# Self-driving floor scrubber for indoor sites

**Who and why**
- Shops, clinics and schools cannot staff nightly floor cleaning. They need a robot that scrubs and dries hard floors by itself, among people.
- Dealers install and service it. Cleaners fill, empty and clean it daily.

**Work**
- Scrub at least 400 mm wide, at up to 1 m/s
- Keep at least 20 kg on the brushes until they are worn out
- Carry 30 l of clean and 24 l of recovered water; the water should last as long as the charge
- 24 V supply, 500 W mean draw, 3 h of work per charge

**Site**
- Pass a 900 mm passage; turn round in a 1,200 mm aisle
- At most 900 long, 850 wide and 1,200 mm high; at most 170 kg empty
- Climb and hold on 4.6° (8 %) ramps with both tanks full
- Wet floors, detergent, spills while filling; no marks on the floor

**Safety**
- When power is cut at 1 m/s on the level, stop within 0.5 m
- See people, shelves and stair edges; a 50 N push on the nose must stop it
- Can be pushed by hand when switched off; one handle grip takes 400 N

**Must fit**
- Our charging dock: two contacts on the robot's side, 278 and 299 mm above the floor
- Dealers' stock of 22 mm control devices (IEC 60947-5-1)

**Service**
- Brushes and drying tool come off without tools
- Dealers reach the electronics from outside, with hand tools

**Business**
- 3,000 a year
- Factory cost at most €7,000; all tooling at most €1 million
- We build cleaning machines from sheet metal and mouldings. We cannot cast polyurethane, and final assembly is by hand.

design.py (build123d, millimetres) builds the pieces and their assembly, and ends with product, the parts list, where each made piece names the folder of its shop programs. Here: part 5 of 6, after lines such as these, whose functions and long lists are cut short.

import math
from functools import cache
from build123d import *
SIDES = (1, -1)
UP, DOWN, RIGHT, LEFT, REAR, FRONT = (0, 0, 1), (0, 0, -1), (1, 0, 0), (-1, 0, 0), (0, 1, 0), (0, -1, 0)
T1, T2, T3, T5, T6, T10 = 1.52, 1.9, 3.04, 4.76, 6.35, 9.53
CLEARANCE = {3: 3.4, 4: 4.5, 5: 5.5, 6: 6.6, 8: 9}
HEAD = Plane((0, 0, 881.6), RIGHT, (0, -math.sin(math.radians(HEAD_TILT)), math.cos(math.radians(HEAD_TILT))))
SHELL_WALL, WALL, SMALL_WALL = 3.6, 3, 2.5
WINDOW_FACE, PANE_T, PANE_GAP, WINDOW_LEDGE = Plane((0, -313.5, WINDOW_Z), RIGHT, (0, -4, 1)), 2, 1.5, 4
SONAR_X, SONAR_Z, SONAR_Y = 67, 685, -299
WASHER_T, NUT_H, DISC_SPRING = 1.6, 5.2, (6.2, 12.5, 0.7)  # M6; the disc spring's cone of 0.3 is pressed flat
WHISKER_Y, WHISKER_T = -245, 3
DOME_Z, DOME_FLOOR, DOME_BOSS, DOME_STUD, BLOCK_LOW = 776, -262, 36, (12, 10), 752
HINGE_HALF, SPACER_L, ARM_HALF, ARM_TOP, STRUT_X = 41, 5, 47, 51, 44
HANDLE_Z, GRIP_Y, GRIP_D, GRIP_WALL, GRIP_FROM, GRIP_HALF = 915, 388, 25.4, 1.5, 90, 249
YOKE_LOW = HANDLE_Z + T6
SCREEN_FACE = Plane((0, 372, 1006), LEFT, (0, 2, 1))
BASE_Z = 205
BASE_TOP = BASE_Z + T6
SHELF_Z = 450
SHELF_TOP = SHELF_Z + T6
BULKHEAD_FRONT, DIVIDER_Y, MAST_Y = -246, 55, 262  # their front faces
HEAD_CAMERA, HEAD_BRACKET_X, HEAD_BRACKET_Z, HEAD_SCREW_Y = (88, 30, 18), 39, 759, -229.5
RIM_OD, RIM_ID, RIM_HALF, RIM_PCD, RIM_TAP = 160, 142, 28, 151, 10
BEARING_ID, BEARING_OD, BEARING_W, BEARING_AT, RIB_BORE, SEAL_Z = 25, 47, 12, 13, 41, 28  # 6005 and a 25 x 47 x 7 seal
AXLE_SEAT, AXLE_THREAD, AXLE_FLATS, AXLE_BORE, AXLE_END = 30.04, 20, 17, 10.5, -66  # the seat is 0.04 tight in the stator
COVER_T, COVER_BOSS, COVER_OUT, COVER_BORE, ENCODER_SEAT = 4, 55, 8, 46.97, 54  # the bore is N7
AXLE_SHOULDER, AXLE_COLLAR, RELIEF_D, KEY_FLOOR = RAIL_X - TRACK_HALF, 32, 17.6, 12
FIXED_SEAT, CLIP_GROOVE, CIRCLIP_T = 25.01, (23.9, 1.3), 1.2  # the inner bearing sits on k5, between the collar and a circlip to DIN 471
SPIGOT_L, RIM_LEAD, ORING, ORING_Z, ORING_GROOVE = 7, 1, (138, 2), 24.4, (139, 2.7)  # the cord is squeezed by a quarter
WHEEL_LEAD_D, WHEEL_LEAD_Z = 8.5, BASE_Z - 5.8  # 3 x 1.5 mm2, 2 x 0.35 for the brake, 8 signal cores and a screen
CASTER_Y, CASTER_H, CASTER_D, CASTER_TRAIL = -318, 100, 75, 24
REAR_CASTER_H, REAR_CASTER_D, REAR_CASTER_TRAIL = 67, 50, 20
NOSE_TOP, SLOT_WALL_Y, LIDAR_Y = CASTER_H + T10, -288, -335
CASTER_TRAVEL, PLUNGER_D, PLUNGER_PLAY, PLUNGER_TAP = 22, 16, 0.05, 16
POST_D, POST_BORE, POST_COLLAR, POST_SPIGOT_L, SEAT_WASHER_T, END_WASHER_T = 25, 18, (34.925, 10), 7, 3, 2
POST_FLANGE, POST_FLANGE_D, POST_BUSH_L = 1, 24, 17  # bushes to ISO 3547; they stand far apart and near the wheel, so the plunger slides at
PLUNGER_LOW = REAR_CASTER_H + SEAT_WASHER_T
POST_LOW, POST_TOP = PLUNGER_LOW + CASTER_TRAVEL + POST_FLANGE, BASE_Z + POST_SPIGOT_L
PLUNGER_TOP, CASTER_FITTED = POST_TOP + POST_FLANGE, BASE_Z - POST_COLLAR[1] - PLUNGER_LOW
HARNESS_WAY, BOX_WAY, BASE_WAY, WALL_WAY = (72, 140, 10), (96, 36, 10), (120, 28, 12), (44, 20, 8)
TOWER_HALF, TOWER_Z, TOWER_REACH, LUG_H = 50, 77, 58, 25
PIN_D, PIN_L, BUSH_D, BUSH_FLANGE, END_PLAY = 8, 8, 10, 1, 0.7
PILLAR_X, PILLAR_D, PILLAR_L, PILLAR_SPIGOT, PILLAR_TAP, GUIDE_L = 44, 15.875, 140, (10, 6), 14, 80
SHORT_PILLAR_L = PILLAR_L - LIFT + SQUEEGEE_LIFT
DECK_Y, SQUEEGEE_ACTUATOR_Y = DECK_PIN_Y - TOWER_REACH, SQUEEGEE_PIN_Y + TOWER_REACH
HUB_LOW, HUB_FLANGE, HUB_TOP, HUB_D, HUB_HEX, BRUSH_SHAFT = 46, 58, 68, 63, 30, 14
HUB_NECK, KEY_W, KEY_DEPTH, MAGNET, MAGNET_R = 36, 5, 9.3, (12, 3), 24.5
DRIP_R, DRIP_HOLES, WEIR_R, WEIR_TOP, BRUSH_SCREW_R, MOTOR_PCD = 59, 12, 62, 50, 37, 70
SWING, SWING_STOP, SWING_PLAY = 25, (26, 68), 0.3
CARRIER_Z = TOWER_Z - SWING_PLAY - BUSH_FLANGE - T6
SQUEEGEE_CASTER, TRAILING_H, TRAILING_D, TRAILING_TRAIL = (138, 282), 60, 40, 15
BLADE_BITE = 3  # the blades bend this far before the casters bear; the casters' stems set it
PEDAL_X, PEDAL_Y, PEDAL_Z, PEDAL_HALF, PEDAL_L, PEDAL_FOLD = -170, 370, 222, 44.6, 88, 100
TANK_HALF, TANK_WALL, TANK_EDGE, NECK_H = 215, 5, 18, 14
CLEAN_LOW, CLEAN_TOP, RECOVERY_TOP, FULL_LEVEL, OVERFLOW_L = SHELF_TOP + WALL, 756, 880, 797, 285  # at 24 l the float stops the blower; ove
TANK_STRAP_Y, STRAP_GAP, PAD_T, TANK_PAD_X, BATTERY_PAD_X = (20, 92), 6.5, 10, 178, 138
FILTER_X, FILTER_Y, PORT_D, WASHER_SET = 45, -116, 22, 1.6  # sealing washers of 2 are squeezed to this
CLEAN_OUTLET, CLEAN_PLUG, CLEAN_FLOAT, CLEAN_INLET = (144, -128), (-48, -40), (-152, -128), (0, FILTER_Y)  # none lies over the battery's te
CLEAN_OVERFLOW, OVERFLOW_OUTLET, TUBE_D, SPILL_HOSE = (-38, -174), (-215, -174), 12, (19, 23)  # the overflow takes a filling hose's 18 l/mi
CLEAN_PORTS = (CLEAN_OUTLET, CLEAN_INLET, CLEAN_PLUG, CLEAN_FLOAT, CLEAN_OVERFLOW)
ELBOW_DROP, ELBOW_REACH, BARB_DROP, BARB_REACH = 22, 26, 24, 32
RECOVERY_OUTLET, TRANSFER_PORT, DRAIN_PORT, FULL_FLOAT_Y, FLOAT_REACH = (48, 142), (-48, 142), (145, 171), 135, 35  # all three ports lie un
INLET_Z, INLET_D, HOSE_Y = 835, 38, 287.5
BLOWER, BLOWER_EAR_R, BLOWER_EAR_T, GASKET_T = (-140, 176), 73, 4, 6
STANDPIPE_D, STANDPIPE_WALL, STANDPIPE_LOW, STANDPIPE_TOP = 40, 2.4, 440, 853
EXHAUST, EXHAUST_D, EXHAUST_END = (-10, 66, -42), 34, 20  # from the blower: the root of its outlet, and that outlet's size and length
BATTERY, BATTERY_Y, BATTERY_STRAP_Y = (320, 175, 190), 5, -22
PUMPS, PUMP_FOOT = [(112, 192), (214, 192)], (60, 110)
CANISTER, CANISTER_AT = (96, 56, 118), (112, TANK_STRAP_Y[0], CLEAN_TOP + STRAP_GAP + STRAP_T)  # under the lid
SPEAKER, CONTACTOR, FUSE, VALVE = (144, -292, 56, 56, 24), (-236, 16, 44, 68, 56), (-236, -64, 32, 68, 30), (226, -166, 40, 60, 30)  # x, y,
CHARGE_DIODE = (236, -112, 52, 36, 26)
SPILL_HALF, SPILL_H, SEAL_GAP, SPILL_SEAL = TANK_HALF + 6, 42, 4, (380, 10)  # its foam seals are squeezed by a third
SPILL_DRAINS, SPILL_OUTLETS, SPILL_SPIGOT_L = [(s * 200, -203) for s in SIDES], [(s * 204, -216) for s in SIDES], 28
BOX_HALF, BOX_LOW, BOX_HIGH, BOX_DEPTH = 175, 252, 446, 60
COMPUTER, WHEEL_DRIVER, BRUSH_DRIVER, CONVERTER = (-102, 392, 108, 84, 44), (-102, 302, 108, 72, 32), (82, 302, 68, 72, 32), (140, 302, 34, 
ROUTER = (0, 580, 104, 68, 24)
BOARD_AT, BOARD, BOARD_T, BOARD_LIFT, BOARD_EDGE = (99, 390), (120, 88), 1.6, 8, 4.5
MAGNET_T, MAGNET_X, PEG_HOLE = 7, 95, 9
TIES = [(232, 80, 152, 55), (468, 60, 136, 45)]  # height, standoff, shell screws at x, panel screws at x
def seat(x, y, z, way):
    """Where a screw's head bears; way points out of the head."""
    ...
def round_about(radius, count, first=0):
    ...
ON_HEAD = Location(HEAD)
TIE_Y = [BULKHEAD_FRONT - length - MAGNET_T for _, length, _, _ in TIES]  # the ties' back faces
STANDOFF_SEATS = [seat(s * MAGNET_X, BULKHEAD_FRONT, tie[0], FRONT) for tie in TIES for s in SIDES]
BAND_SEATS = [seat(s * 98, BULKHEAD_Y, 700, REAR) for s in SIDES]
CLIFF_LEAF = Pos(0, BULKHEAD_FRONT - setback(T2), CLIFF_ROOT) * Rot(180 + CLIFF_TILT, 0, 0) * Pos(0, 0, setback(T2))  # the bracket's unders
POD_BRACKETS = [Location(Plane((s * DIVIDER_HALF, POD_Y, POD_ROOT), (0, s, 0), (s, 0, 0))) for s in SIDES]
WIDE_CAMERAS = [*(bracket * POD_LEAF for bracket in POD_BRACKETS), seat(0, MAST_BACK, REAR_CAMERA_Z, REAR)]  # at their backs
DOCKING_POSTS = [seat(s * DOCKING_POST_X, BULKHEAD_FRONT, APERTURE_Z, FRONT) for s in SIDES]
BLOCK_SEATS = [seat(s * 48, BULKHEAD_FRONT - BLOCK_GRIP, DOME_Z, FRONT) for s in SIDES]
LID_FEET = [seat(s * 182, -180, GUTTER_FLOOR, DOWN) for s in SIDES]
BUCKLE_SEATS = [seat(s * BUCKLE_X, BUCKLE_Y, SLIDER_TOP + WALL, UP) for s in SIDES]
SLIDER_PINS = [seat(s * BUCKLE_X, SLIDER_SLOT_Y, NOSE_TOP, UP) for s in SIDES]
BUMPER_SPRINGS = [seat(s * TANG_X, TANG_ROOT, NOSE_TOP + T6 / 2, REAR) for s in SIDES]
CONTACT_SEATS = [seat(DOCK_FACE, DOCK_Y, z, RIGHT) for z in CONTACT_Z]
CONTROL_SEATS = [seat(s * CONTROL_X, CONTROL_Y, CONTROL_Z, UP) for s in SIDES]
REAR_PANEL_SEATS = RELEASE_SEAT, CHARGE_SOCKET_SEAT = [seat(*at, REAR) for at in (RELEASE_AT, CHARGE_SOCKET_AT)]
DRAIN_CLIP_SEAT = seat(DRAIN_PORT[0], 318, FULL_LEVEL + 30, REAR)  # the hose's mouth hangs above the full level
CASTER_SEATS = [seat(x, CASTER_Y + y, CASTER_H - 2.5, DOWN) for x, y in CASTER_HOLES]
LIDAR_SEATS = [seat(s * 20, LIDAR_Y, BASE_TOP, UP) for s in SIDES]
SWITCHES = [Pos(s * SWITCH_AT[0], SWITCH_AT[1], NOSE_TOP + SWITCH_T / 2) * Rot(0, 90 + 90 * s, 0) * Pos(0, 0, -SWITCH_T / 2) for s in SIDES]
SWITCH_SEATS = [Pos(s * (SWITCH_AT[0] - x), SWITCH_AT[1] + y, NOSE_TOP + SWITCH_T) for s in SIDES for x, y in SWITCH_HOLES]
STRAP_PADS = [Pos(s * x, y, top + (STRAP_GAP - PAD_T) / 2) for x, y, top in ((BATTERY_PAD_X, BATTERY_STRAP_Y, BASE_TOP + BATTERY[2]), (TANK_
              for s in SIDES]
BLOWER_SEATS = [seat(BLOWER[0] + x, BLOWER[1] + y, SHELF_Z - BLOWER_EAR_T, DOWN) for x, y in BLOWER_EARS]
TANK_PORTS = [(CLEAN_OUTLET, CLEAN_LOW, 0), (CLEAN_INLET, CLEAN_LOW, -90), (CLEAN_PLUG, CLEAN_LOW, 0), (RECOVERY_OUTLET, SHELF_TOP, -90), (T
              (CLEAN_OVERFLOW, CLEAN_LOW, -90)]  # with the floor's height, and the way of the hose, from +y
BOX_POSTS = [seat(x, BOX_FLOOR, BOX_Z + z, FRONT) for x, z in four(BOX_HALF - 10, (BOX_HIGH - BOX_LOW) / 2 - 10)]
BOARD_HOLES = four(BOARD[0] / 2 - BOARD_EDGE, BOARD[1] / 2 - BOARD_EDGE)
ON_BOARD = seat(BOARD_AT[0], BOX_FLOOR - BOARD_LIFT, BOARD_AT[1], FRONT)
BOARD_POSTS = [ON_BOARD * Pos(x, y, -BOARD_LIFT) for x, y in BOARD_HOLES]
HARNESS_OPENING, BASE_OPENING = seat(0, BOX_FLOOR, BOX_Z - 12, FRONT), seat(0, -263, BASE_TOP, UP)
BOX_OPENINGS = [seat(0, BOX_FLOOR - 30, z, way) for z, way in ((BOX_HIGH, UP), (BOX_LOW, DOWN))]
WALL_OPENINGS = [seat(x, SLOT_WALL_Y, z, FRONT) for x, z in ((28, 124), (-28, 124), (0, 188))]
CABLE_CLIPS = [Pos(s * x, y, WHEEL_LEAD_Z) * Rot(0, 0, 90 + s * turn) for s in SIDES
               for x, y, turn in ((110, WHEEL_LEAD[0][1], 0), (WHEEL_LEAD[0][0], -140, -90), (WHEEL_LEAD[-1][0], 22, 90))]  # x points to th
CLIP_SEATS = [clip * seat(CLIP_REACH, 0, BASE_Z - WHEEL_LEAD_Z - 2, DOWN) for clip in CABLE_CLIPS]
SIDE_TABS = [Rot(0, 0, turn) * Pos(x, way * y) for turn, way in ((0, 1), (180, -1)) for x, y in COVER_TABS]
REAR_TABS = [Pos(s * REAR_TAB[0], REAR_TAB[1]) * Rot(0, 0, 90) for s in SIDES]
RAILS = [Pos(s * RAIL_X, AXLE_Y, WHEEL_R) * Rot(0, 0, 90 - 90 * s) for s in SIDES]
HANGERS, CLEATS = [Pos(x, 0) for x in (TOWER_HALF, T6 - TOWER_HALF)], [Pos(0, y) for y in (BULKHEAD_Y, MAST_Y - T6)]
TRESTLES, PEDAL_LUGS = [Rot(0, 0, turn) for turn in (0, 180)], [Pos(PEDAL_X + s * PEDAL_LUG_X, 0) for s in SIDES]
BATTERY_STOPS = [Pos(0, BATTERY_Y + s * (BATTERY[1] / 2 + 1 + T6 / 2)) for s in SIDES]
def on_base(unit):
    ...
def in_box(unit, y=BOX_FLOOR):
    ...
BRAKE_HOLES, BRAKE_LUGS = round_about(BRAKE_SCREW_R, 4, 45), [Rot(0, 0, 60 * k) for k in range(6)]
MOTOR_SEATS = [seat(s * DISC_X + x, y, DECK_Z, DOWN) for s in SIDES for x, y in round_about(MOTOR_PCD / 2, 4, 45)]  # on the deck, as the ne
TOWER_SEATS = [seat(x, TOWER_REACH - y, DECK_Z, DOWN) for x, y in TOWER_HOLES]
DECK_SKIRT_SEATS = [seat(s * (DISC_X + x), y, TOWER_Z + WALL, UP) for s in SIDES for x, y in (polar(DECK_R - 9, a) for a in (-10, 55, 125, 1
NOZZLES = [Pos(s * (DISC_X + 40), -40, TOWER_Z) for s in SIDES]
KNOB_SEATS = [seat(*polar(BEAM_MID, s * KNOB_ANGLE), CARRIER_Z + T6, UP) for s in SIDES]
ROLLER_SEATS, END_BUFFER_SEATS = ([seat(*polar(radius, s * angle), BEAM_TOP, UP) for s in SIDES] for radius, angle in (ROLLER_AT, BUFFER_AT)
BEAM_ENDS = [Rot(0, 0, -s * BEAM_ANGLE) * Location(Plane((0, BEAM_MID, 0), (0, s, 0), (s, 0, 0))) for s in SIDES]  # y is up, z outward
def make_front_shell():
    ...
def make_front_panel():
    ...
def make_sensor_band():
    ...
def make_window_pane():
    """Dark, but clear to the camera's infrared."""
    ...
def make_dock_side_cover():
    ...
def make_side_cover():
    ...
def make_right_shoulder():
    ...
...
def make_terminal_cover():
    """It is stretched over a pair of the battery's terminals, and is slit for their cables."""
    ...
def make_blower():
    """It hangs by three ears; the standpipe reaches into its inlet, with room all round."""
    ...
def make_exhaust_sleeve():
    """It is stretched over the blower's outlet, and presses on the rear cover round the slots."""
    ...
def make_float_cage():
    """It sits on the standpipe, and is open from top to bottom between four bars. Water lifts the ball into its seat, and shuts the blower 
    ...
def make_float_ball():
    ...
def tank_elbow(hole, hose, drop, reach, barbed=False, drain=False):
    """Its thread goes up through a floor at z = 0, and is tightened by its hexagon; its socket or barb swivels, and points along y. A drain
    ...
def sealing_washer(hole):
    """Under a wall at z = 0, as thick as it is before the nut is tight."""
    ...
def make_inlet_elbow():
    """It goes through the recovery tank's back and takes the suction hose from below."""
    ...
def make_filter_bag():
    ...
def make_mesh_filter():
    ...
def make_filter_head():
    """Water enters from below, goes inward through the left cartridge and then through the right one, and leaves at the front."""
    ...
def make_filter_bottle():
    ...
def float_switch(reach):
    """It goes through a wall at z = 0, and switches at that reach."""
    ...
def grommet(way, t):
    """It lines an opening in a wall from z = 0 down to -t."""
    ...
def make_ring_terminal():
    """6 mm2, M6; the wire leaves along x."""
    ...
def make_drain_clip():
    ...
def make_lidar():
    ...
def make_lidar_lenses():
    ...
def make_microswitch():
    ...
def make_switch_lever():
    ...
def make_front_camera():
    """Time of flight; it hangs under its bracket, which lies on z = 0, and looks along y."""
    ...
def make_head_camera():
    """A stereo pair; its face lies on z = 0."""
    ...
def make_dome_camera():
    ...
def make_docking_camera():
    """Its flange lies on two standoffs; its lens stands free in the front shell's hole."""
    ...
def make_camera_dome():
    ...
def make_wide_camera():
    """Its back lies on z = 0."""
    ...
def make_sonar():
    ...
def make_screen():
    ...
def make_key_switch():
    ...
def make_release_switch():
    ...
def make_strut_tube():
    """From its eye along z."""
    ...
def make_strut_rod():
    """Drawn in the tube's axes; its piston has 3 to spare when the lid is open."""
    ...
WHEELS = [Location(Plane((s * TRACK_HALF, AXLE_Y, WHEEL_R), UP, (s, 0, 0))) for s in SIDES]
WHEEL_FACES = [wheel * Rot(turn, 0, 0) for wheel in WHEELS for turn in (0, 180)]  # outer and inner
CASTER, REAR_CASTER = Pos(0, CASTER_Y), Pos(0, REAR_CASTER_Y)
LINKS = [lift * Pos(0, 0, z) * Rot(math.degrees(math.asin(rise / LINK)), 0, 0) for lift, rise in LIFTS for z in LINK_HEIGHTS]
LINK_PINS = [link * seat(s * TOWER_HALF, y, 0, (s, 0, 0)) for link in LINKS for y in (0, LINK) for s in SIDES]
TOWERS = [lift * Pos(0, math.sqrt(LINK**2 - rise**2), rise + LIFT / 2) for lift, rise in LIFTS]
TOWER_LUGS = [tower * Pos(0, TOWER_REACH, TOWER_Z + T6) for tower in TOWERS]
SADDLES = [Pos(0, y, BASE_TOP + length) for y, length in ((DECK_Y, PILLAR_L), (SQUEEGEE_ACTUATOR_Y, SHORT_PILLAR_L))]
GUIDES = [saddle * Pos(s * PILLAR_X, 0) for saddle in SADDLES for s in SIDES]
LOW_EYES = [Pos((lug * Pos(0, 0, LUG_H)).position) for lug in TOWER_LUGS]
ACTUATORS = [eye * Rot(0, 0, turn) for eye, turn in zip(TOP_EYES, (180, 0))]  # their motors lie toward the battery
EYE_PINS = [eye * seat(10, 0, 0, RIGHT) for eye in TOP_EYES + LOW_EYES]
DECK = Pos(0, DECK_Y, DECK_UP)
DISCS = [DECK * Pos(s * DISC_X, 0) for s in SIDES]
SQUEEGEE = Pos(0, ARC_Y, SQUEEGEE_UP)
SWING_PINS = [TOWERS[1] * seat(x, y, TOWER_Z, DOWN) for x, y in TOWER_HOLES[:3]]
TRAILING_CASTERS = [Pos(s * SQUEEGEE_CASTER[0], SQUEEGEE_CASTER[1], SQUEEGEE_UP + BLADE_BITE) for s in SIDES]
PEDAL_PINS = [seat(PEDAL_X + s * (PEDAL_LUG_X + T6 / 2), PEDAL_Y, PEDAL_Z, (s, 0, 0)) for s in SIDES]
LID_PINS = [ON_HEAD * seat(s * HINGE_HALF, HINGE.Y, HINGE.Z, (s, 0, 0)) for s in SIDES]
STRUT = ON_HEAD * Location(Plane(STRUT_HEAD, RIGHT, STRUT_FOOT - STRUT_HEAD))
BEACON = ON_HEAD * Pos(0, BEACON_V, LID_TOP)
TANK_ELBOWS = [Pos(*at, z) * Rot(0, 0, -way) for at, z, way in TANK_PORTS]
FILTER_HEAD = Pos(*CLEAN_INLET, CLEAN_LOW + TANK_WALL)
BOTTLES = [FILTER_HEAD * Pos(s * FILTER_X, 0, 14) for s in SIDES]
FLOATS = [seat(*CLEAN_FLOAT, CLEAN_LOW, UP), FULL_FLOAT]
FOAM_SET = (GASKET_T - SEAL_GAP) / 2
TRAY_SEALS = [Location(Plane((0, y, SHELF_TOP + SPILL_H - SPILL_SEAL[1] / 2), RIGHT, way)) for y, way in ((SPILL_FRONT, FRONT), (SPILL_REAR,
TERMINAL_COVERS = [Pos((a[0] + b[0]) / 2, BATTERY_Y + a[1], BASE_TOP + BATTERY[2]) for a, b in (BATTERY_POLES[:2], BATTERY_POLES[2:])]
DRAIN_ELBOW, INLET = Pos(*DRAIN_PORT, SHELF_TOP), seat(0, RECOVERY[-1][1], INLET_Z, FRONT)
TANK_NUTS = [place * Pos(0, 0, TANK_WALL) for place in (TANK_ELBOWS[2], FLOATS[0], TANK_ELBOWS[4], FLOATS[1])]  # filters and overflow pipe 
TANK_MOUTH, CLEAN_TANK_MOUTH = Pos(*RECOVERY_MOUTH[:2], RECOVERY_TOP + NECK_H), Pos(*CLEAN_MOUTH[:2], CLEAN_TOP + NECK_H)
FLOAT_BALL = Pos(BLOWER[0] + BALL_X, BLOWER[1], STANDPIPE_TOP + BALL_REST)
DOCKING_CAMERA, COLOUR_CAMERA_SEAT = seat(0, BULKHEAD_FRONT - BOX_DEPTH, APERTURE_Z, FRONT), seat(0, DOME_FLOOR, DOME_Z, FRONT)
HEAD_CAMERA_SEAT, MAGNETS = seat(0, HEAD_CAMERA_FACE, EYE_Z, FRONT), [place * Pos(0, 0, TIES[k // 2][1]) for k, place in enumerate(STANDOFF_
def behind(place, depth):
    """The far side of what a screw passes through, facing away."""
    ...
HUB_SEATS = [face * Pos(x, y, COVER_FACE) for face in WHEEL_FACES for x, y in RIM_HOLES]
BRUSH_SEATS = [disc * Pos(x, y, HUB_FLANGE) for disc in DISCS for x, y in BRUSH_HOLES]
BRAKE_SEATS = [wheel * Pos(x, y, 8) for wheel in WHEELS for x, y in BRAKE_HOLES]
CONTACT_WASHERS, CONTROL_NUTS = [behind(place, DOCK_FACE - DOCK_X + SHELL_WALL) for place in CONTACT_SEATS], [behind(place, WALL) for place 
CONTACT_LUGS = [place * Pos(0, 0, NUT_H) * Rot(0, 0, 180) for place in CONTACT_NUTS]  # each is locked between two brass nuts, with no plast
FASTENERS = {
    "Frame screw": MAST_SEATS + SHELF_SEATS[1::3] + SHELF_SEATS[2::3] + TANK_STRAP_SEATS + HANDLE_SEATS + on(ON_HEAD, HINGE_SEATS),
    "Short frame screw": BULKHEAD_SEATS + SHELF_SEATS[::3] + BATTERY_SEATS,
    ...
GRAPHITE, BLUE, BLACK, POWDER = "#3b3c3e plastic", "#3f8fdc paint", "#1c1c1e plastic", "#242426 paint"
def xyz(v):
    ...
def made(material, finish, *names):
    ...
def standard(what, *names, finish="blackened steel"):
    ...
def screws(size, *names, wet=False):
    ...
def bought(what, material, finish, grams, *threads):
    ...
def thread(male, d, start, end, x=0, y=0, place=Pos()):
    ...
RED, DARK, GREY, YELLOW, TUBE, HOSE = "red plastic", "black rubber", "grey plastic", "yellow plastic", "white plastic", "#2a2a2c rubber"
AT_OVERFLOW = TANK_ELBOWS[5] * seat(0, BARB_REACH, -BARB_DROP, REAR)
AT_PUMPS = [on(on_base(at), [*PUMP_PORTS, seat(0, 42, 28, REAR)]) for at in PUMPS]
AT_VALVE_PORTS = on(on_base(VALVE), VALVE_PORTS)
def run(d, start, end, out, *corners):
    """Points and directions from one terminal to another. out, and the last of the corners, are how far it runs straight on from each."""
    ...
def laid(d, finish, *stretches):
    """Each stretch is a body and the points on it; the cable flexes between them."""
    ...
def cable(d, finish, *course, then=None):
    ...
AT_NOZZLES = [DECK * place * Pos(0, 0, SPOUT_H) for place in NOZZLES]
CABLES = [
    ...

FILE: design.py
    cable(TUBE_D, TUBE, AT_PUMPS[1][0], AT_VALVE_PORTS[0], 49, (182, 160, 378), (182, 112, 423), (182, -146, 423), (182, -146, 306), 23),  # dosing pump to valve
    laid(BRUSH_TUBE_D, TUBE, ("frame", [(AT_VALVE_PORTS[3].position, UP)]), ("deck", run(BRUSH_TUBE_D, AT_VALVE_PORTS[3], AT_NOZZLES[0], 118, 234)[1:])),  # valve to right brush
    cable(BRUSH_TUBE_D, TUBE, AT_VALVE_PORTS[2], seat(110, -200, 407, RIGHT), 154, 40, then=("deck", run(BRUSH_TUBE_D, seat(-118, DECK_Y - 40, 440, LEFT), AT_NOZZLES[1], 38))),  # valve to left brush
    cable(DETERGENT_D, TUBE, Pos(*CANISTER_AT) * Pos(0, 0, T2 + CANISTER[2]), AT_VALVE_PORTS[1], 32, (175, 20, 917), (175, 20, 861), (175, 48, 833), (224, 48, 784), (238, 48, 467), (238, -96, 467),
          (263, -132, 467), (263, -132, 325), (263, -160, 297), 16),  # detergent
    cable(SPILL_HOSE[1], HOSE, AT_OVERFLOW, seat(*OVERFLOW_OUTLET, BASE_Z, UP), AT_OVERFLOW.position.X - OVERFLOW_OUTLET[0]),  # overflow
    *(laid(SPILL_HOSE[1], HOSE, ("frame", [((*top, SHELF_TOP - SPILL_SPIGOT_L), DOWN), ((*foot, 300), DOWN), ((*foot, BASE_Z), DOWN)])) for top, foot in zip(SPILL_DRAINS, SPILL_OUTLETS)),  # the tray's drains
]


if __name__ == "__main__":
    front_caster = caster_parts(CASTER_H, CASTER_D, 25, CASTER_TRAIL, 50)
    rear_caster = caster_parts(REAR_CASTER_H, REAR_CASTER_D, 22, REAR_CASTER_TRAIL, 38, (10, 15, 17))
    trailing_caster = caster_parts(TRAILING_H, TRAILING_D, 16, TRAILING_TRAIL, 30, (8, 25, 13))
    stator, key, tufts, pump, bottle = make_stator(), make_axle_key(), make_tufts(), make_pump(), make_filter_bottle()
    actuator_case, actuator_rod, gear_motor, gear_motor_shaft = make_actuator_case(), make_actuator_rod(), make_gear_motor(), make_gear_motor_shaft()
    circlip, terminal_cover, nozzle = make_circlip(), make_terminal_cover(), make_nozzle()
    e_clip, knob, buckle, mesh, microswitch, sonar, wide_camera = make_e_clip(), make_star_knob(), make_buckle(), make_mesh_filter(), make_microswitch(), make_sonar(), make_wide_camera()
    bush = turned((4.02, 0), (7.5, 0), (7.5, BUSH_FLANGE), (BUSH_D / 2, BUSH_FLANGE), (BUSH_D / 2, 5.5), (4.02, 5.5))
    clevis_pin = turned((0, 2), (6, 2, 0.5), (6, 0), (3.98, 0), (3.98, -20.2), (3, -20.2), (3, -20.95), (3.98, -20.95), (3.98, -23, 0.5), (0, -23))
    seal = turned((BEARING_ID / 2, 2), (14.5, 0), (BEARING_OD / 2, 0), (BEARING_OD / 2, 7), (13.5, 7), (BEARING_ID / 2, 3))
    hub_cap = turned((0, 5.5), (21, 5.5), (21, 0), (BEARING_OD / 2, 0), (BEARING_OD / 2, 7), (0, 7))
    axle_plug = turned((WHEEL_LEAD_D / 2 - 0.1, -2), (7.5, -2), (7.5, 0), (AXLE_BORE / 2 + 0.2, 0), (AXLE_BORE / 2 + 0.2, 9), (AXLE_BORE / 2 - 0.2, 10), (WHEEL_LEAD_D / 2 - 0.1, 10))
    skirt_sleeve = turned((2.65, -WALL), (3.8, -WALL), (3.8, -0.5), (7.5, -0.5), (7.5, 0.5), (2.65, 0.5))
    switch_lever, lug = make_switch_lever(), make_ring_terminal()
    end_buffer = turned((0, -10), (3, -10), (3, 0), (12.5, 0), (11.5, 15, 2), (0, 15))
    brake_magnet, brake_disc, o_ring, wave_washer, cable_clip = make_brake_magnet(), make_brake_disc(), make_o_ring(), make_wave_washer(), make_cable_clip()
    bush_bore, bush_back, bush_end = PLUNGER_D / 2 + 0.01, POST_BORE / 2 + 0.02, POST_FLANGE - POST_BUSH_L
    post_bush = turned((bush_bore, POST_FLANGE, 0.5), (POST_FLANGE_D / 2, POST_FLANGE), (POST_FLANGE_D / 2, 0), (bush_back, 0), (bush_back, bush_end + 0.6), (bush_back - 0.3, bush_end), (bush_bore, bush_end))
    overflow_pipe = turned((PORT_D / 2, 0), (14, 0), (14, 13), (10, 16), (10, OVERFLOW_L), (8, OVERFLOW_L), (8, 11), (PORT_D / 2, 11))
    panel_nut = nut(22, 27, 6)
    assembly = Compound(children=[
        Location() * make_base_plate(),  # Base plate-1
        *[place * make_cover_tab() for place in SIDE_TABS],  # Cover tab
        *[place * make_cover_tab() for place in REAR_TABS],  # Rear cover tab
        *[place * make_wheel_rail() for place in RAILS],  # Wheel rail
        *[place * make_link_hanger() for place in HANGERS],  # Link hanger
        Location() * make_slot_wall(),  # Slot wall-1
        Location() * make_nose_plate(),  # Nose plate-1
        *[place * make_cleat() for place in CLEATS],  # Cleat
        *[place * make_trestle() for place in TRESTLES],  # Trestle
        *[guide * Pos(0, 0, -PILLAR_L) * make_pillar() for guide in GUIDES[:2]],  # Pillar
        *[guide * Pos(0, 0, -SHORT_PILLAR_L) * make_short_pillar() for guide in GUIDES[2:]],  # Short pillar
        *[place * make_pedal_lug() for place in PEDAL_LUGS],  # Pedal lug
        *[place * make_battery_stop() for place in BATTERY_STOPS],  # Battery stop
        REAR_CASTER * make_caster_post(),  # Caster post-1
        Location() * make_bulkhead(),  # Bulkhead-1
        Location() * make_mast(),  # Mast-1
        Location() * make_shelf(),  # Shelf-1
        Location() * make_divider(),  # Divider-1
        *[place * button_screw(6, 16) for place in FASTENERS["Frame screw"]],  # Frame screw
        *[place * button_screw(6, 12) for place in FASTENERS["Short frame screw"]],  # Short frame screw
        BASE_OPENING * grommet(BASE_WAY, T6),  # Base grommet-1
        HARNESS_OPENING * grommet(HARNESS_WAY, T2 + T5),  # Harness grommet-1
        *[place * grommet(BOX_WAY, T2) for place in BOX_OPENINGS],  # Box grommet
        *[place * grommet(WALL_WAY, T6) for place in WALL_OPENINGS],  # Wall grommet
        Pos(PEDAL_X, PEDAL_Y, PEDAL_Z) * Rot(PEDAL_FOLD, 0, 0) * make_pedal(),  # Pedal-1
        *[place * shoulder_screw(LID_PIN_L) for place in FASTENERS["Hinge screw"]],  # Hinge screw
        *[place * sleeve(8.2, 14, 0, SPACER_L) for place in PEDAL_PINS + LID_PINS],  # Hinge spacer

        *[wheel * make_axle() for wheel in WHEELS],  # Axle
        *[wheel * key for wheel in WHEELS],  # Axle key
        *[wheel * stator for wheel in WHEELS],  # Wheel stator
        *[wheel * sleeve(132, RIM_ID - 0.1, -17, 17) for wheel in WHEELS],  # Wheel rotor
        *[wheel * brake_magnet for wheel in WHEELS],  # Brake magnet
        *[wheel * brake_disc for wheel in WHEELS],  # Brake disc
        *[place * button_screw(4, 12) for place in BRAKE_SEATS],  # Brake screw
        *[wheel * make_rim() for wheel in WHEELS],  # Rim
        *[wheel * make_tyre() for wheel in WHEELS],  # Tyre
        *[face * Pos(0, 0, BEARING_AT) * sleeve(BEARING_ID, 32, 0, BEARING_W) for face in WHEEL_FACES],  # Wheel bearing inner ring
        *[face * Pos(0, 0, BEARING_AT) * sleeve(32.6, BEARING_OD, 0, BEARING_W) for face in WHEEL_FACES],  # Wheel bearing outer ring
        *[face * make_hub_cover() for face in WHEEL_FACES],  # Hub cover
        *[face * Pos(0, 0, ORING_Z) * o_ring for face in WHEEL_FACES],  # Cover seal
        *[wheel * Pos(0, 0, WAVE_Z) * wave_washer for wheel in WHEELS],  # Wave washer
        *[wheel * Pos(0, 0, -BEARING_END - CIRCLIP_T) * circlip for wheel in WHEELS],  # Circlip
        *[place * button_screw(4, 12) for place in HUB_SEATS],  # Hub screw
        *[face * Pos(0, 0, SEAL_Z) * hub_cap for face in WHEEL_FACES[::2]],  # Hub cap
        *[face * Pos(0, 0, SEAL_Z) * seal for face in WHEEL_FACES[1::2]],  # Wheel seal
        *[wheel * sleeve(ENCODER_SEAT + 0.06, 68, BEARING_AT + 1, BEARING_AT + 6) for wheel in WHEELS],  # Encoder ring
        *[behind(wheel, T10 - AXLE_SHOULDER) * nut(AXLE_THREAD, 30, 10) for wheel in WHEELS],  # Axle nut
        *[wheel * Pos(0, 0, AXLE_END) * axle_plug for wheel in WHEELS],  # Axle plug
        *[place * cable_clip for place in CABLE_CLIPS],  # Cable clip
        *[place * button_screw(4, 8) for place in CLIP_SEATS],  # Cable clip screw
        CASTER * front_caster[0],  # Caster plate-1
        CASTER * Rot(0, 0, -90) * front_caster[1],  # Caster fork-1
        CASTER * Rot(0, 0, -90) * front_caster[2],  # Caster wheel-1
        *[place * button_screw(8, 12) for place in CASTER_SEATS],  # Caster screw
        REAR_CASTER * rear_caster[0],  # Rear caster stem-1
        REAR_CASTER * Rot(0, 0, 90) * rear_caster[1],  # Rear caster fork-1
        REAR_CASTER * Rot(0, 0, 90) * rear_caster[2],  # Rear caster wheel-1
        REAR_CASTER * sleeve(11, 34, REAR_CASTER_H, PLUNGER_LOW),  # Seat washer-1
        REAR_CASTER * make_caster_plunger(),  # Caster plunger-1
        REAR_CASTER * Pos(0, 0, PLUNGER_LOW) * make_caster_spring(),  # Caster spring-1
        *[REAR_CASTER * seat(0, 0, z, way) * post_bush for z, way in ((POST_LOW, DOWN), (POST_TOP, UP))],  # Post bush
        REAR_CASTER * Pos(0, 0, PLUNGER_TOP) * sleeve(8.4, 24, 0, END_WASHER_T),  # End washer-1
        REAR_CASTER * Pos(0, 0, PLUNGER_TOP + END_WASHER_T) * button_screw(8, 12),  # Plunger screw-1

        *[link * make_lift_link() for link in LINKS],  # Lift link
        *[place * Pos(0, 0, END_PLAY if place in LINK_PINS else SWING_PLAY) * bush for place in FASTENERS["Bush"]],  # Bush
        *[place * shoulder_screw(PIN_L) for place in FASTENERS["Pivot screw"]],  # Pivot screw
        *[place * shoulder_screw(6) for place in FASTENERS["Short pivot screw"]],  # Short pivot screw
        *[place * sleeve(8.2, 18, 0, 1) for place in [*SWING_PINS[1:], *(pin * Pos(0, 0, PIN_L - 1) for pin in SLIDER_PINS)]],  # Thrust washer
        *[tower * make_lift_tower() for tower in TOWERS],  # Lift tower
        *[place * make_actuator_lug() for place in TOWER_LUGS + [saddle * Rot(180, 0, 0) for saddle in SADDLES]],  # Actuator lug
        *[saddle * make_saddle() for saddle in SADDLES],  # Saddle
        *[guide * Pos(0, 0, T6) * make_pressure_spring() for guide in GUIDES[:2]],  # Pressure spring
        *[guide * Pos(0, 0, T6) * make_squeegee_spring() for guide in GUIDES[2:]],  # Squeegee spring
        *[guide * Pos(0, 0, GUIDE_L - WASHER_T) * sleeve(8.4, 16, 0, WASHER_T) for guide in GUIDES[:2]],  # Guide washer
        *[guide * shoulder_screw(GUIDE_L) for guide in GUIDES],  # Guide screw
        *[place * actuator_case for place in ACTUATORS],  # Actuator case
        *[eye * actuator_rod for eye in LOW_EYES],  # Actuator rod
        *[place * clevis_pin for place in EYE_PINS],  # Clevis pin
        *[place * Pos(0, 0, -20.92) * e_clip for place in EYE_PINS],  # E-clip

        DECK * make_deck_plate(),  # Deck plate-1
        DECK * make_deck_skirt(),  # Deck skirt-1
        *[DECK * place * skirt_sleeve for place in DECK_SKIRT_SEATS],  # Deck skirt sleeve
        *[DECK * place * Pos(0, 0, 0.5) * button_screw(5, 10) for place in DECK_SKIRT_SEATS],  # Deck skirt screw
        *[DECK * place * button_screw(6, 12) for place in TOWER_SEATS],  # Tower screw
        *[DECK * place * nozzle for place in NOZZLES],  # Nozzle
        *[disc * gear_motor for disc in DISCS],  # Brush motor
        *[disc * gear_motor_shaft for disc in DISCS],  # Brush motor shaft
        *[DECK * place * button_screw(5, 12) for place in MOTOR_SEATS],  # Motor screw
        *[disc * make_brush_hub() for disc in DISCS],  # Brush hub
        *[disc * Pos(x, y, HUB_FLANGE) * turned((0, 0), (MAGNET[0] / 2, 0), (MAGNET[0] / 2, MAGNET[1]), (0, MAGNET[1])) for disc in DISCS for x, y in HUB_MAGNETS],  # Brush magnet
        *[disc * Pos(0, 0, HUB_LOW - 1.6) * sleeve(6.4, 18, 0, 1.6) for disc in DISCS],  # Shaft washer
        *[disc * seat(0, 0, HUB_LOW - 1.6, DOWN) * button_screw(6, 12) for disc in DISCS],  # Shaft screw
        *[disc * make_drive_plate() for disc in DISCS],  # Drive plate
        *[disc * make_brush_back() for disc in DISCS],  # Brush back
        *[disc * tufts for disc in DISCS],  # Brush tufts
        *[place * tapping_screw(4.2, 13) for place in BRUSH_SEATS],  # Brush screw

        SQUEEGEE * make_squeegee_carrier(),  # Squeegee carrier-1
        SQUEEGEE * make_squeegee_beam(),  # Squeegee beam-1
        SQUEEGEE * make_front_blade(),  # Front blade-1
        SQUEEGEE * make_rear_blade(),  # Rear blade-1
        SQUEEGEE * make_front_blade_strap(),  # Front blade strap-1
        SQUEEGEE * make_rear_blade_strap(),  # Rear blade strap-1
        *[place * button_screw(5, 12) for place in FASTENERS["Blade screw"]],  # Blade screw
        *[SQUEEGEE * place * make_end_blade() for place in BEAM_ENDS],  # End blade
        *[SQUEEGEE * place * make_end_strap() for place in BEAM_ENDS],  # End strap
        *[place * button_screw(3, 10) for place in FASTENERS["End screw"]],  # End screw
        *[SQUEEGEE * place * knob for place in KNOB_SEATS],  # Star knob
        *[SQUEEGEE * place * make_wall_roller() for place in ROLLER_SEATS],  # Wall roller
        *[SQUEEGEE * place * end_buffer for place in END_BUFFER_SEATS],  # End buffer
        *[place * trailing_caster[0] for place in TRAILING_CASTERS],  # Trailing caster stem
        *[place * trailing_caster[1] for place in TRAILING_CASTERS],  # Trailing caster fork
        *[place * trailing_caster[2] for place in TRAILING_CASTERS],  # Trailing caster wheel
        *[place * Pos(0, 0, CARRIER_Z + T6 - BLADE_BITE) * nut(8, 13, 6.8) for place in TRAILING_CASTERS],  # Caster nut

        Location() * make_clean_tank(),  # Clean tank-1
        Location() * make_recovery_tank(),  # Recovery tank-1
        Location() * make_spill_tray(),  # Spill tray-1
        *[Pos(*at, CLEAN_LOW - SEAL_GAP - FOAM_SET) * make_port_ring() for at in CLEAN_PORTS],  # Port ring
        *[place * make_tray_seal() for place in TRAY_SEALS],  # Tray seal
        Pos(0, TANK_STRAP_Y[0], SHELF_TOP) * make_clean_tank_strap(),  # Clean tank strap-1
        Pos(0, TANK_STRAP_Y[1], SHELF_TOP) * make_recovery_tank_strap(),  # Recovery tank strap-1
        *[place * make_strap_pad() for place in STRAP_PADS],  # Strap pad
        Pos(*CANISTER_AT) * make_canister_cradle(),  # Canister cradle-1
        *[place * tank_elbow(PORT_D, TUBE_D, ELBOW_DROP, ELBOW_REACH) for place in TANK_ELBOWS[:5]],  # Tank elbow
        TANK_ELBOWS[5] * tank_elbow(PORT_D, SPILL_HOSE[0], BARB_DROP, BARB_REACH, True),  # Overflow elbow-1
        *[place * sealing_washer(PORT_D) for place in TANK_ELBOWS + FLOATS],  # Port washer
        *[place * panel_nut for place in TANK_NUTS],  # Port nut
        DRAIN_ELBOW * tank_elbow(30, 23, 26, 36, True, True),  # Drain elbow-1
        DRAIN_ELBOW * sealing_washer(30),  # Drain washer-1
        DRAIN_ELBOW * Pos(0, 0, TANK_WALL) * make_drain_nut(),  # Drain nut-1
        Location() * make_inlet_elbow(),  # Inlet elbow-1
        INLET * sealing_washer(INLET_D),  # Inlet washer-1
        INLET * Pos(0, 0, TANK_WALL) * nut(INLET_D, 46, 8),  # Inlet nut-1
        Location() * make_filter_bag(),  # Filter bag-1
        *[Pos(*at, z + TANK_WALL) * mesh for at, z, _ in TANK_PORTS[::3]],  # Mesh filter
        FILTER_HEAD * make_filter_head(),  # Filter head-1

        *[place * turned((PORT_D / 2, 0), (20, 0), (20, 8), (27, 12), (27, 127), (0, 127), (0, 123), (PORT_D / 2, 123)) for place in BOTTLES],  # Filter cartridge
        *[place * bottle for place in BOTTLES],  # Filter bottle
        Pos(*CLEAN_PLUG, CLEAN_LOW + 14) * turned((0, -10), (4.2, -10), (4.7, 0), (18, 0), (18, 5, 2), (5, 7), (5, 22), (11, 26), (11, 34, 3), (0, 34)),  # Transfer plug-1
        FLOATS[0] * float_switch(FLOAT_REACH),  # Low float switch-1
        FLOATS[1] * float_switch(FLOAT_REACH),  # Full float switch-1
        Pos(*BLOWER, STANDPIPE_LOW) * make_standpipe(),  # Standpipe-1
        Pos(*BLOWER, STANDPIPE_TOP) * make_float_cage(),  # Float cage-1
        FLOAT_BALL * make_float_ball(),  # Float ball-1
        TANK_ELBOWS[5] * Pos(0, 0, TANK_WALL) * overflow_pipe,  # Overflow pipe-1
        CLEAN_TANK_MOUTH * Pos(0, 0, -GASKET_T) * make_clean_tank_gasket(),  # Clean tank gasket-1
        CLEAN_TANK_MOUTH * make_clean_tank_cover(),  # Clean tank cover-1
        TANK_MOUTH * Pos(0, 0, -GASKET_T) * make_tank_gasket(),  # Tank gasket-1
        TANK_MOUTH * make_tank_cover(),  # Tank cover-1
        Pos(*BLOWER, SHELF_Z - 1) * make_blower_seal(),  # Blower seal-1
        Pos(*BLOWER, SHELF_Z) * make_blower(),  # Blower-1
        *[place * button_screw(5, 10) for place in BLOWER_SEATS],  # Blower screw
        Pos(*BLOWER, SHELF_Z) * seat(*EXHAUST, REAR) * make_exhaust_sleeve(),  # Exhaust sleeve-1
        *[on_base(at) * pump for at in PUMPS],  # Pump
        on_base(VALVE) * make_water_valve(),  # Water valve-1
        Pos(*CANISTER_AT) * Pos(0, 0, T2) * make_canister(),  # Detergent canister-1
        DRAIN_CLIP_SEAT * make_drain_clip(),  # Drain clip-1
        DRAIN_CLIP_SEAT * seat(0, 0, 19, REAR) * turned((0, -14), (16, -14, 2), (16, -8.2), (14, -8.2), (14, 30), (0, 30)),  # Drain cap-1
        DRAIN_CLIP_SEAT * Pos(0, 0, 2) * button_screw(5, 12),  # Clip screw-1
        behind(DRAIN_CLIP_SEAT, SHELL_WALL) * nut(5, 8, 4.7),  # Clip nut-1

        Pos(0, BATTERY_Y, BASE_TOP) * make_battery(),  # Battery-1
        *[place * terminal_cover for place in TERMINAL_COVERS],  # Terminal cover
        Pos(0, BATTERY_STRAP_Y, BASE_TOP) * make_battery_strap(),  # Battery strap-1
        on_base(CONTACTOR) * wired_unit(CONTACTOR),  # Contactor-1
        on_base(FUSE) * wired_unit(FUSE),  # Fuse box-1
        on_base(CHARGE_DIODE) * wired_unit(CHARGE_DIODE),  # Charge diode-1
        on_base(SPEAKER) * make_speaker(),  # Speaker-1
        Location() * make_box_tray(),  # Box tray-1
        Location() * make_box_cover(),  # Box cover-1
        in_box(COMPUTER) * wired_unit(COMPUTER, 8),  # Computer-1
        in_box(WHEEL_DRIVER) * wired_unit(WHEEL_DRIVER, 6),  # Wheel driver-1
        in_box(BRUSH_DRIVER) * wired_unit(BRUSH_DRIVER, 6),  # Brush and vacuum driver-1
        in_box(CONVERTER) * wired_unit(CONVERTER),  # Converter-1
        in_box(ROUTER, BULKHEAD_FRONT) * wired_unit(ROUTER),  # Router-1
        *[place * button_screw(4, 10) for place in FASTENERS["Unit screw"]],  # Unit screw
        *[place * standoff(4, 7, BOX_DEPTH, 8) for place in BOX_POSTS + DOCKING_POSTS],  # Box standoff
        *[place * standoff(3, 5.5, BOARD_LIFT, 6) for place in BOARD_POSTS],  # Board standoff
        ON_BOARD * make_io_board(),  # IO board-1
        *[ON_BOARD * Pos(x, y, BOARD_T) * button_screw(3, 6) for x, y in BOARD_HOLES],  # Board screw
        Pos(0, LIDAR_Y) * make_lidar(),  # Lidar-1
        *[seat(s * 9, LIDAR_Y - 23, 162, FRONT) * make_lidar_lenses() for s in SIDES],  # Lidar lens
        *[place * button_screw(4, 12) for place in LIDAR_SEATS],  # Lidar screw
        *[place * microswitch for place in SWITCHES],  # Bumper switch
        *[place * switch_lever for place in SWITCHES],  # Bumper switch lever
        *[place * button_screw(3, 16) for place in SWITCH_SEATS],  # Switch screw
        Location() * make_front_camera_bracket(),  # Front camera bracket-1
        *[Pos(s * HEAD_BRACKET_X, 0) * make_head_camera_bracket() for s in SIDES],  # Head camera bracket
        *[place * make_pod_bracket() for place in POD_BRACKETS],  # Pod bracket
        *[place * button_screw(3, 6) for place in FASTENERS["Camera screw"]],  # Camera screw
        *[place * button_screw(3, 10) for place in FASTENERS["Long camera screw"]],  # Long camera screw
        CLIFF_LEAF * make_front_camera(),  # Front depth camera-1
        HEAD_CAMERA_SEAT * make_head_camera(),  # Head depth camera-1
        COLOUR_CAMERA_SEAT * make_dome_camera(),  # Colour camera-1
        COLOUR_CAMERA_SEAT * make_camera_dome(),  # Colour camera dome-1
        behind(COLOUR_CAMERA_SEAT, SMALL_WALL) * nut(DOME_STUD[0], 18, 6),  # Camera nut-1
        DOCKING_CAMERA * make_docking_camera(),  # Docking camera-1
        *[place * wide_camera for place in WIDE_CAMERAS],  # Wide depth camera
        *[seat(s * SONAR_X, SONAR_Y + WALL, SONAR_Z, FRONT) * sonar for s in SIDES],  # Sonar
        CONTROL_SEATS[0] * turned((0, -40), (11, -40), (11, 0), (14.5, 0), (14.5, 7), (10, 7), (10, 14), (20, 15), (20, 26, 7), (0, 26)),  # Emergency stop button-1
        CONTROL_SEATS[1] * make_key_switch(),  # Key switch-1
        RELEASE_SEAT * make_release_switch(),  # Brake release switch-1
        CHARGE_SOCKET_SEAT * turned((0, -24), (11, -24), (11, 0), (15, 0), (15, 3), (12, 3), (12, 5), (14, 5), (14, 17, 2), (0, 17)),  # Charging socket-1
        *[place * panel_nut for place in [*CONTROL_NUTS, behind(BEACON, WALL), *(behind(place, SHELL_WALL) for place in REAR_PANEL_SEATS)]],  # Panel nut
        BEACON * turned((0, -11), (11, -11), (11, 0), (33, 0), (32, 3, 1.5), (0, 3)),  # Beacon base-1
        BEACON * turned((0, 3), (19.5, 3), (19, 10, 1), (16.5, 10), (15.5, 24, 12), (0, 24)),  # Beacon lens-1
        Location(SCREEN_FACE) * make_screen(),  # Touchscreen-1
        *[place * make_charge_contact() for place in CONTACT_SEATS],  # Charge contact
        *[place * lug for place in CONTACT_LUGS],  # Ring terminal
        *[place * sleeve(6.4, 18, 0, WASHER_T) for place in CONTACT_WASHERS],  # Contact washer
        *[place * sleeve(*DISC_SPRING[:2], -DISC_SPRING[2], 0) for place in FASTENERS["Contact nut"]],  # Conical washer
        *[place * nut(6, 10, NUT_H) for place in FASTENERS["Contact nut"]],  # Contact nut
        *[place * nut(6, 10, NUT_H) for place in FASTENERS["Nut"]],  # Nut

        Location() * make_front_shell(),  # Front shell-1
        Location() * make_front_panel(),  # Front panel-1
        seat(0, TIE_Y[0], TIES[0][0], REAR) * make_lower_tie(),  # Lower tie-1
        seat(0, TIE_Y[1], TIES[1][0], REAR) * make_upper_tie(),  # Upper tie-1
        *[place * standoff(5, 8, TIES[0][1], 8) for place in STANDOFF_SEATS[:2]],  # Long standoff
        *[place * standoff(5, 8, TIES[1][1], 8) for place in STANDOFF_SEATS[2:]],  # Short standoff
        *[place * sleeve(CLEARANCE[5], 25, 0, MAGNET_T) for place in MAGNETS],  # Pot magnet
        *[place * Pos(0, 0, MAGNET_T) * cap_screw(5, 16, 8.5, 4) for place in MAGNETS],  # Magnet screw
        *[place * tapping_screw(4.2, 13) for place in FASTENERS["Shell screw"]],  # Shell screw
        *[place * tapping_screw(5.5, 19) for place in BAND_SEATS],  # Band screw
        Location() * make_sensor_band(),  # Sensor band-1
        Location(WINDOW_FACE) * make_window_pane(),  # Window pane-1
        Location() * make_camera_block(),  # Camera block-1
        *[place * button_screw(4, 20) for place in BLOCK_SEATS],  # Block screw
        Location() * make_dock_side_cover(),  # Dock side cover-1
        Location() * make_side_cover(),  # Side cover-1
        Location() * make_dock_plate(),  # Dock plate-1
        Location() * make_right_shoulder(),  # Right shoulder-1
        Location() * make_left_shoulder(),  # Left shoulder-1
        Location() * make_rear_cover(),  # Rear cover-1
        Location() * make_right_skirt(),  # Right skirt-1
        Location() * make_left_skirt(),  # Left skirt-1
        Location() * make_right_guard(),  # Right guard-1
        Location() * make_left_guard(),  # Left guard-1
        *[Location(Plane((0, WHISKER_Y, 0), (s, 0, 0), (0, -s, 0))) * make_whiskers() for s in SIDES],  # Whiskers
        *[place * button_screw(5, 10) for place in FASTENERS["Cover screw"]],  # Cover screw
        Location() * make_bumper(),  # Bumper-1
        Location() * make_bumper_lip(),  # Bumper lip-1
        Location() * make_bumper_slider(),  # Bumper slider-1
        *[place * make_bumper_spring() for place in BUMPER_SPRINGS],  # Bumper spring
        *[place * buckle for place in BUCKLE_SEATS],  # Buckle
        ON_HEAD * make_collar(),  # Collar-1
        ON_HEAD * make_hinge_bracket(),  # Hinge bracket-1
        ON_HEAD * make_lid(),  # Lid-1
        ON_HEAD * make_lid_arm(),  # Lid arm-1
        *[ON_HEAD * place * turned((0, 0), (6, 0), (5, -6, 1), (0, -6)) for place in LID_FEET],  # Lid foot
        STRUT * make_strut_tube(),  # Gas spring tube-1
        STRUT * make_strut_rod(),  # Gas spring rod-1
        Location() * make_handle_plate(),  # Handle plate-1
        *[Pos(s * GRIP_FROM, GRIP_Y, YOKE_LOW + GRIP_D / 2) * Rot(0, 0, 90 - 90 * s) * make_grip() for s in SIDES],  # Grip
        Location() * make_console(),  # Console-1
    ])

    HEAD_UP, HEAD_DOWN = xyz(HEAD.z_dir), xyz(-HEAD.z_dir)
    HUB_MOTOR = "frameless outer-rotor brushless hub motor 24 V 150 W, 11 Nm, with Hall sensors and encoder reader"
    GEAR_MOTOR = "planetary gear motor 24 V 150 W, 14:1, 230 rpm, keyed 14 mm shaft, IP65"
    BRAKE, BALL_VALVE = "spring-applied disc brake 24 V 12 W, 12 Nm, for a hub motor", "float ball shut-off with a deep, open cage, for a 40 mm pipe"
    ACTUATOR = "linear actuator 24 V 750 N, 70 stroke, self-locking, with limit switches and potentiometer"
    CASTOR, STEM_CASTOR = "swivel castor 75 x 25, polyurethane, plate 77 x 67, 100 high, 75 kg", "stem castor 40 x 16, polyurethane, M8 x 25, 25 kg"
    REAR_CASTOR, MICROSWITCH = "stem castor 50 x 22, nylon, M10 x 15, 100 kg, thread lock", "sealed microswitch V3 5 A with 26 mm lever"
    GAS_SPRING, BEACON_LAMP, COLOUR_CAMERA, LIDAR = "gas spring 6/15, 60 stroke, 185 long, 60 N, with eyes", "LED beacon 24 V 2 W, amber", "USB colour camera with dome", "2D lidar 24 V 4 W, 25 m, Ethernet"
    product = {
        "name": "Autonomous floor scrubbing robot",
        "yearly": 3000,
        "pieces": {
            **made("ABS", BLUE, "Front shell", "Right shoulder", "Left shoulder"),
            **made("ABS", GRAPHITE, "Front panel", "Side cover", "Dock side cover", "Rear cover", "Right skirt", "Left skirt", "Bumper", "Lid", "Console"),
            **made("PC-ABS", GRAPHITE, "Collar", "Sensor band"),
            **made("PC-ABS", BLACK, "Camera block", "Dock plate"),
            **made("rubber EPDM", "black rubber", "Bumper lip", "Right guard", "Left guard", "Whiskers", "Deck skirt"),
            **made("foam", "black rubber", "Tank gasket", "Clean tank gasket", "Blower seal", "Strap pad", "Port ring", "Tray seal"),  # closed-cell EPDM, self-adhesive
            **made("rubber NBR", "black rubber", "Tyre"),
            **made("rubber NR", "#38383a rubber", "Front blade", "Rear blade", "End blade"),
            **made("PP", "#55585c plastic", "Brush back"), **made("ABS", "#55585c plastic", "Tank cover", "Clean tank cover", "Spill tray"), **made("PC", "#101012 plastic", "Window pane"),
            **made("acetal (POM)", "#35709f plastic", "Wall roller"),
            **made("HDPE", "#9a9da0 plastic", "Clean tank", "Recovery tank", "Standpipe"),
            **made("mild steel S235", POWDER, "Base plate", "Cover tab", "Wheel rail", "Link hanger", "Slot wall", "Nose plate", "Cleat", "Trestle", "Pillar", "Short pillar", "Pedal lug", "Battery stop",
                   "Caster post", "Bulkhead", "Mast", "Shelf", "Divider", "Pedal", "Lift link", "Lift tower", "Actuator lug", "Saddle", "Squeegee carrier", "Handle plate", "Grip", "Hinge bracket", "Lid arm"),
            **made("mild steel S235", "zinc steel", "Rim", "Drive plate", "Lower tie", "Upper tie", "Battery strap", "Bumper slider", "Pod bracket", "Front camera bracket", "Head camera bracket"),
            **made("stainless steel 303", "stainless steel", "Caster plunger"),
            **made("stainless steel 304", "stainless steel", "Deck plate", "Clean tank strap", "Recovery tank strap", "Canister cradle"),
            **made("stainless spring steel 301", "stainless steel", "Pressure spring", "Squeegee spring", "Caster spring", "Bumper spring"),
            **made("stainless steel 304", "#4a4b4d paint", "Front blade strap", "Rear blade strap", "End strap"),
            **made("aluminium 5052-H32", "aluminium", "Box tray", "Box cover"),
            **made("aluminium 6061-T6", "aluminium", "Brush hub"),
            **made("aluminium A380", POWDER, "Hub cover", "Squeegee beam"),
            **made("alloy steel 42CrMo4", "steel", "Axle"),
            **made("copper", "nickel", "Charge contact"),
            **made("FR4", "green", "IO board"),
            "Rear cover tab": made("mild steel S235", POWDER, "Cover tab")["Cover tab"],
            **screws("M3x6", "Board screw", "Camera screw"), **screws("M3x10", "Long camera screw"), **screws("M3x16", "Switch screw"), **screws("M4x10", "Unit screw"),
            **screws("M4x12", "Lidar screw", "Brake screw"), **screws("M4x20", "Block screw"), **standard("ISO4762 M5x16, nylon patch", "Magnet screw"),
            **screws("M5x10", "Cover screw", "Blower screw"), **screws("M6x12", "Short frame screw"), **screws("M6x16", "Frame screw"),
            **screws("M3x10", "End screw", wet=True), **screws("M4x8", "Cable clip screw", wet=True), **screws("M4x12", "Hub screw", wet=True), **screws("M5x10", "Deck skirt screw", wet=True),
            **screws("M5x12", "Motor screw", "Blade screw", "Clip screw", wet=True), **screws("M6x12", "Tower screw", "Shaft screw", wet=True), **screws("M8x12", "Caster screw", "Plunger screw", wet=True),
            **standard("TAPPING 4.2x13", "Shell screw", "Brush screw", finish="stainless steel"), **standard("TAPPING 5.5x19", "Band screw"),
            **standard("ISO4032 M5", "Clip nut"), **standard("ISO4032 M6", "Nut"), **standard("ISO4032 M8", "Caster nut"), **standard("ISO4035 M20x1.5, thread lock", "Axle nut"),
            **standard("ISO4032 M6, brass", "Contact nut", finish="brass"), **standard("ISO7089 M8, stainless", "Guide washer", finish="stainless steel"), **standard("DIN471 25", "Circlip"),
            **standard("DIN6799 6", "E-clip"), **standard("MAGNET 12x3", "Brush magnet", finish="nickel"), **standard("FOOT 12x6", "Lid foot", finish="black rubber"),
            **standard("BEARING 6005", "Wheel bearing inner ring", "Wheel bearing outer ring", finish="steel"),
            **standard("ORING 138x2, NBR", "Cover seal", finish="black rubber"), **standard("ISO4035 M12", "Camera nut"),
            **{name: bought(f"shoulder screw 8 x {length}, M6, 12.9, zinc flake, nylon patch", "alloy steel 12.9", "blackened steel", grams, thread(True, 6, 0, -11))
               for name, length, grams in (("Short pivot screw", 6, 10), ("Pivot screw", PIN_L, 10.5), ("Hinge screw", LID_PIN_L, 11), ("Guide screw", GUIDE_L, 39))},
            **{name: bought(f"male-female hexagon standoff M{d} x {length}", "brass", "nickel", grams, thread(True, d, 0, -stud), thread(False, d, length, length - min(10, length - 1.5)))
               for name, d, length, stud, grams in (("Board standoff", 3, BOARD_LIFT, 6, 2), ("Box standoff", 4, BOX_DEPTH, 8, 21), ("Long standoff", 5, TIES[0][1], 8, 37), ("Short standoff", 5, TIES[1][1], 8, 28))},
            "Hinge spacer": bought("spacer sleeve 8.2 x 14 x 5, nylon", "PA6", BLACK, 1), "Thrust washer": bought("plastic thrust washer 8 x 18 x 1", "PA6", "dark grey plastic", 0.3),
            "Deck skirt sleeve": bought("flanged spacer sleeve for M5, 3.5 long, stainless", "stainless steel", "stainless steel", 1.5),
            **{name: bought(f"rubber edge grommet for an opening {way[0]} x {way[1]}", "rubber", "black rubber", grams)
               for name, way, grams in (("Base grommet", BASE_WAY, 7), ("Harness grommet", HARNESS_WAY, 10), ("Box grommet", BOX_WAY, 4), ("Wall grommet", WALL_WAY, 3))},
            "Axle plug": bought("rubber cable bush for a 10.5 bore and an 8.5 cable", "rubber", "black rubber", 1), "Cable clip": bought("P-clip for an 8.5 cable, nylon", "PA6", BLACK, 1.5),
            "Wave washer": {**bought("wave washer 25.4 x 31 x 0.3 for bearings, 60 N", "spring steel", "blackened steel", 0.6), "flexible": True},
            "Post bush": bought("PTFE-lined flange bush 16 x 18 x 17, flange 24 x 1, bronze-backed", "phosphor bronze", "bronze", 8),
            "Seat washer": bought("large washer DIN440 11 x 34 x 3, stainless", "stainless steel", "stainless steel", 19), "End washer": bought("large washer ISO7093 M8, stainless", "stainless steel", "stainless steel", 6),
            "Ring terminal": bought("crimp ring terminal 6 mm2, M6", "copper", "tin", 2), "Terminal cover": bought("push-on cover for two battery terminals", "rubber", "black rubber", 12),
            "Conical washer": bought("conical washer 6.2 x 12.5 x 0.7 to DIN 2093, stainless, pressed flat", "stainless steel", "stainless steel", 0.5),
            "Bush": bought("plastic flange bush 8 x 10 x 5.5", "PA6", "dark grey plastic", 0.4),
            "Clevis pin": bought("grooved clevis pin 8 x 23", "stainless steel", "stainless steel", 10),
            **{name: bought("large washer ISO7093 M6, stainless", "stainless steel", "stainless steel", 3) for name in ("Shaft washer", "Contact washer")},
            "Axle key": bought("parallel key DIN6885 A 5 x 5 x 10, steel C45", "steel", "steel", 2),
            "Wheel seal": bought("lip seal 25 x 47 x 7, NBR", "rubber", "black rubber", 12),
            "Hub cap": bought("sealing end cap 47 x 7, nbr", "rubber", "black rubber", 10),
            "Panel nut": bought("panel nut M22 x 1.5", "PA6", BLACK, 2, thread(False, 22, 0, 6)),
            "Pot magnet": bought("pot magnet 25 x 7 with 5.5 bore, 40 N", "steel", "nickel", 20),
            "Star knob": bought("star knob 40, M8x20 stud, DIN 6336", "PA6", BLACK, 26, thread(True, 8, 0, -20)),
            "Buckle": bought("low wing stud M6 x 10, nylon patch", "PA6-GF30", BLACK, 9, thread(True, 6, 0, -WALL - 7)),
            "End buffer": bought("rubber foot with stud 25 x 15, M6 x 10", "rubber", "black rubber", 16, thread(True, 6, 0, -10)),
            "Wheel stator": bought(HUB_MOTOR, "electrical steel and copper", "copper", 2200),
            "Wheel rotor": bought(HUB_MOTOR, "neodymium magnets", "nickel", 540),
            "Brake magnet": bought(BRAKE, "steel", "zinc steel", 900, *(thread(False, 4, 2, -7, x, y) for x, y in BRAKE_HOLES)), "Brake disc": bought(BRAKE, "friction lining", "dark grey plastic", 45),
            "Encoder ring": bought("magnetic encoder ring 54 x 68, 1024 lines", "ferrite", "dark grey plastic", 25),
            "Caster plate": bought(CASTOR, "steel", "blackened steel", 150), "Caster fork": bought(CASTOR, "steel", "blackened steel", 220), "Caster wheel": bought(CASTOR, "polyurethane", "#2c2c2e plastic", 170),
            "Rear caster stem": bought(REAR_CASTOR, "steel", "zinc steel", 55, thread(True, 10, REAR_CASTER_H, REAR_CASTER_H + 15)),
            "Rear caster fork": bought(REAR_CASTOR, "steel", "blackened steel", 130), "Rear caster wheel": bought(REAR_CASTOR, "PA6", "#2c2c2e plastic", 45),
            "Trailing caster stem": bought(STEM_CASTOR, "steel", "zinc steel", 32, thread(True, 8, TRAILING_H, TRAILING_H + 25)),
            "Trailing caster fork": bought(STEM_CASTOR, "steel", "blackened steel", 65), "Trailing caster wheel": bought(STEM_CASTOR, "polyurethane", "#2c2c2e plastic", 22),
            "Actuator case": bought(ACTUATOR, "aluminium", "aluminium", 760), "Actuator rod": bought(ACTUATOR, "stainless steel", "stainless steel", 185),
            "Brush motor": bought(GEAR_MOTOR, "steel", "black paint", 4000, *(thread(False, 5, TOWER_Z, TOWER_Z + 10, x, y) for x, y in round_about(MOTOR_PCD / 2, 4, 45))),
            "Brush motor shaft": bought(GEAR_MOTOR, "stainless steel", "stainless steel", 90, thread(False, 6, HUB_LOW + 0.5, HUB_LOW + 14)),
            "Brush tufts": bought("PP bristle tufts 0.4 mm on a ring, 9 inch", "PP", "#2a2a2c plastic", 140),
            "Nozzle": bought("snap-in water nozzle with a 0.8 orifice, push-in for 10 mm tube", "acetal (POM)", "white plastic", 5),
            "Overflow elbow": bought("bulkhead swivel elbow M22, 19 mm barb", "PP", BLACK, 16, thread(True, PORT_D, -WASHER_SET, 14)),
            "Overflow pipe": bought("overflow pipe 20 x 285, M22 foot", "PP", "white plastic", 32, thread(False, PORT_D, 0, 11)),
            "Tank elbow": bought("bulkhead swivel elbow M22, push-in for 12 mm tube", "PP", BLACK, 16, thread(True, PORT_D, -WASHER_SET, 14)),
            "Drain elbow": bought("bulkhead swivel elbow M30, 23 mm barb", "PP", BLACK, 25, thread(True, 30, -WASHER_SET, 14)),
            "Inlet elbow": bought("bulkhead elbow M38, 32 mm cuff", "PP", BLACK, 50, thread(True, INLET_D, -WASHER_SET, 28, place=INLET)),
            **{f"{name} nut": bought(f"backnut M{d}", "PP", BLACK, grams, thread(False, d, 0, high)) for name, d, high, grams in (("Port", PORT_D, 6, 2), ("Drain", 30, 8, 3), ("Inlet", INLET_D, 8, 5))},
            **{f"{name} washer": bought(f"flat seal {d} x {d + 12} x 2, EPDM", "rubber EPDM", "black rubber", 1.5) for name, d in (("Port", PORT_D), ("Drain", 30), ("Inlet", INLET_D))},
            "Filter bag": bought("mesh filter bag 70 x 225 with cord", "fabric", "white", 25),
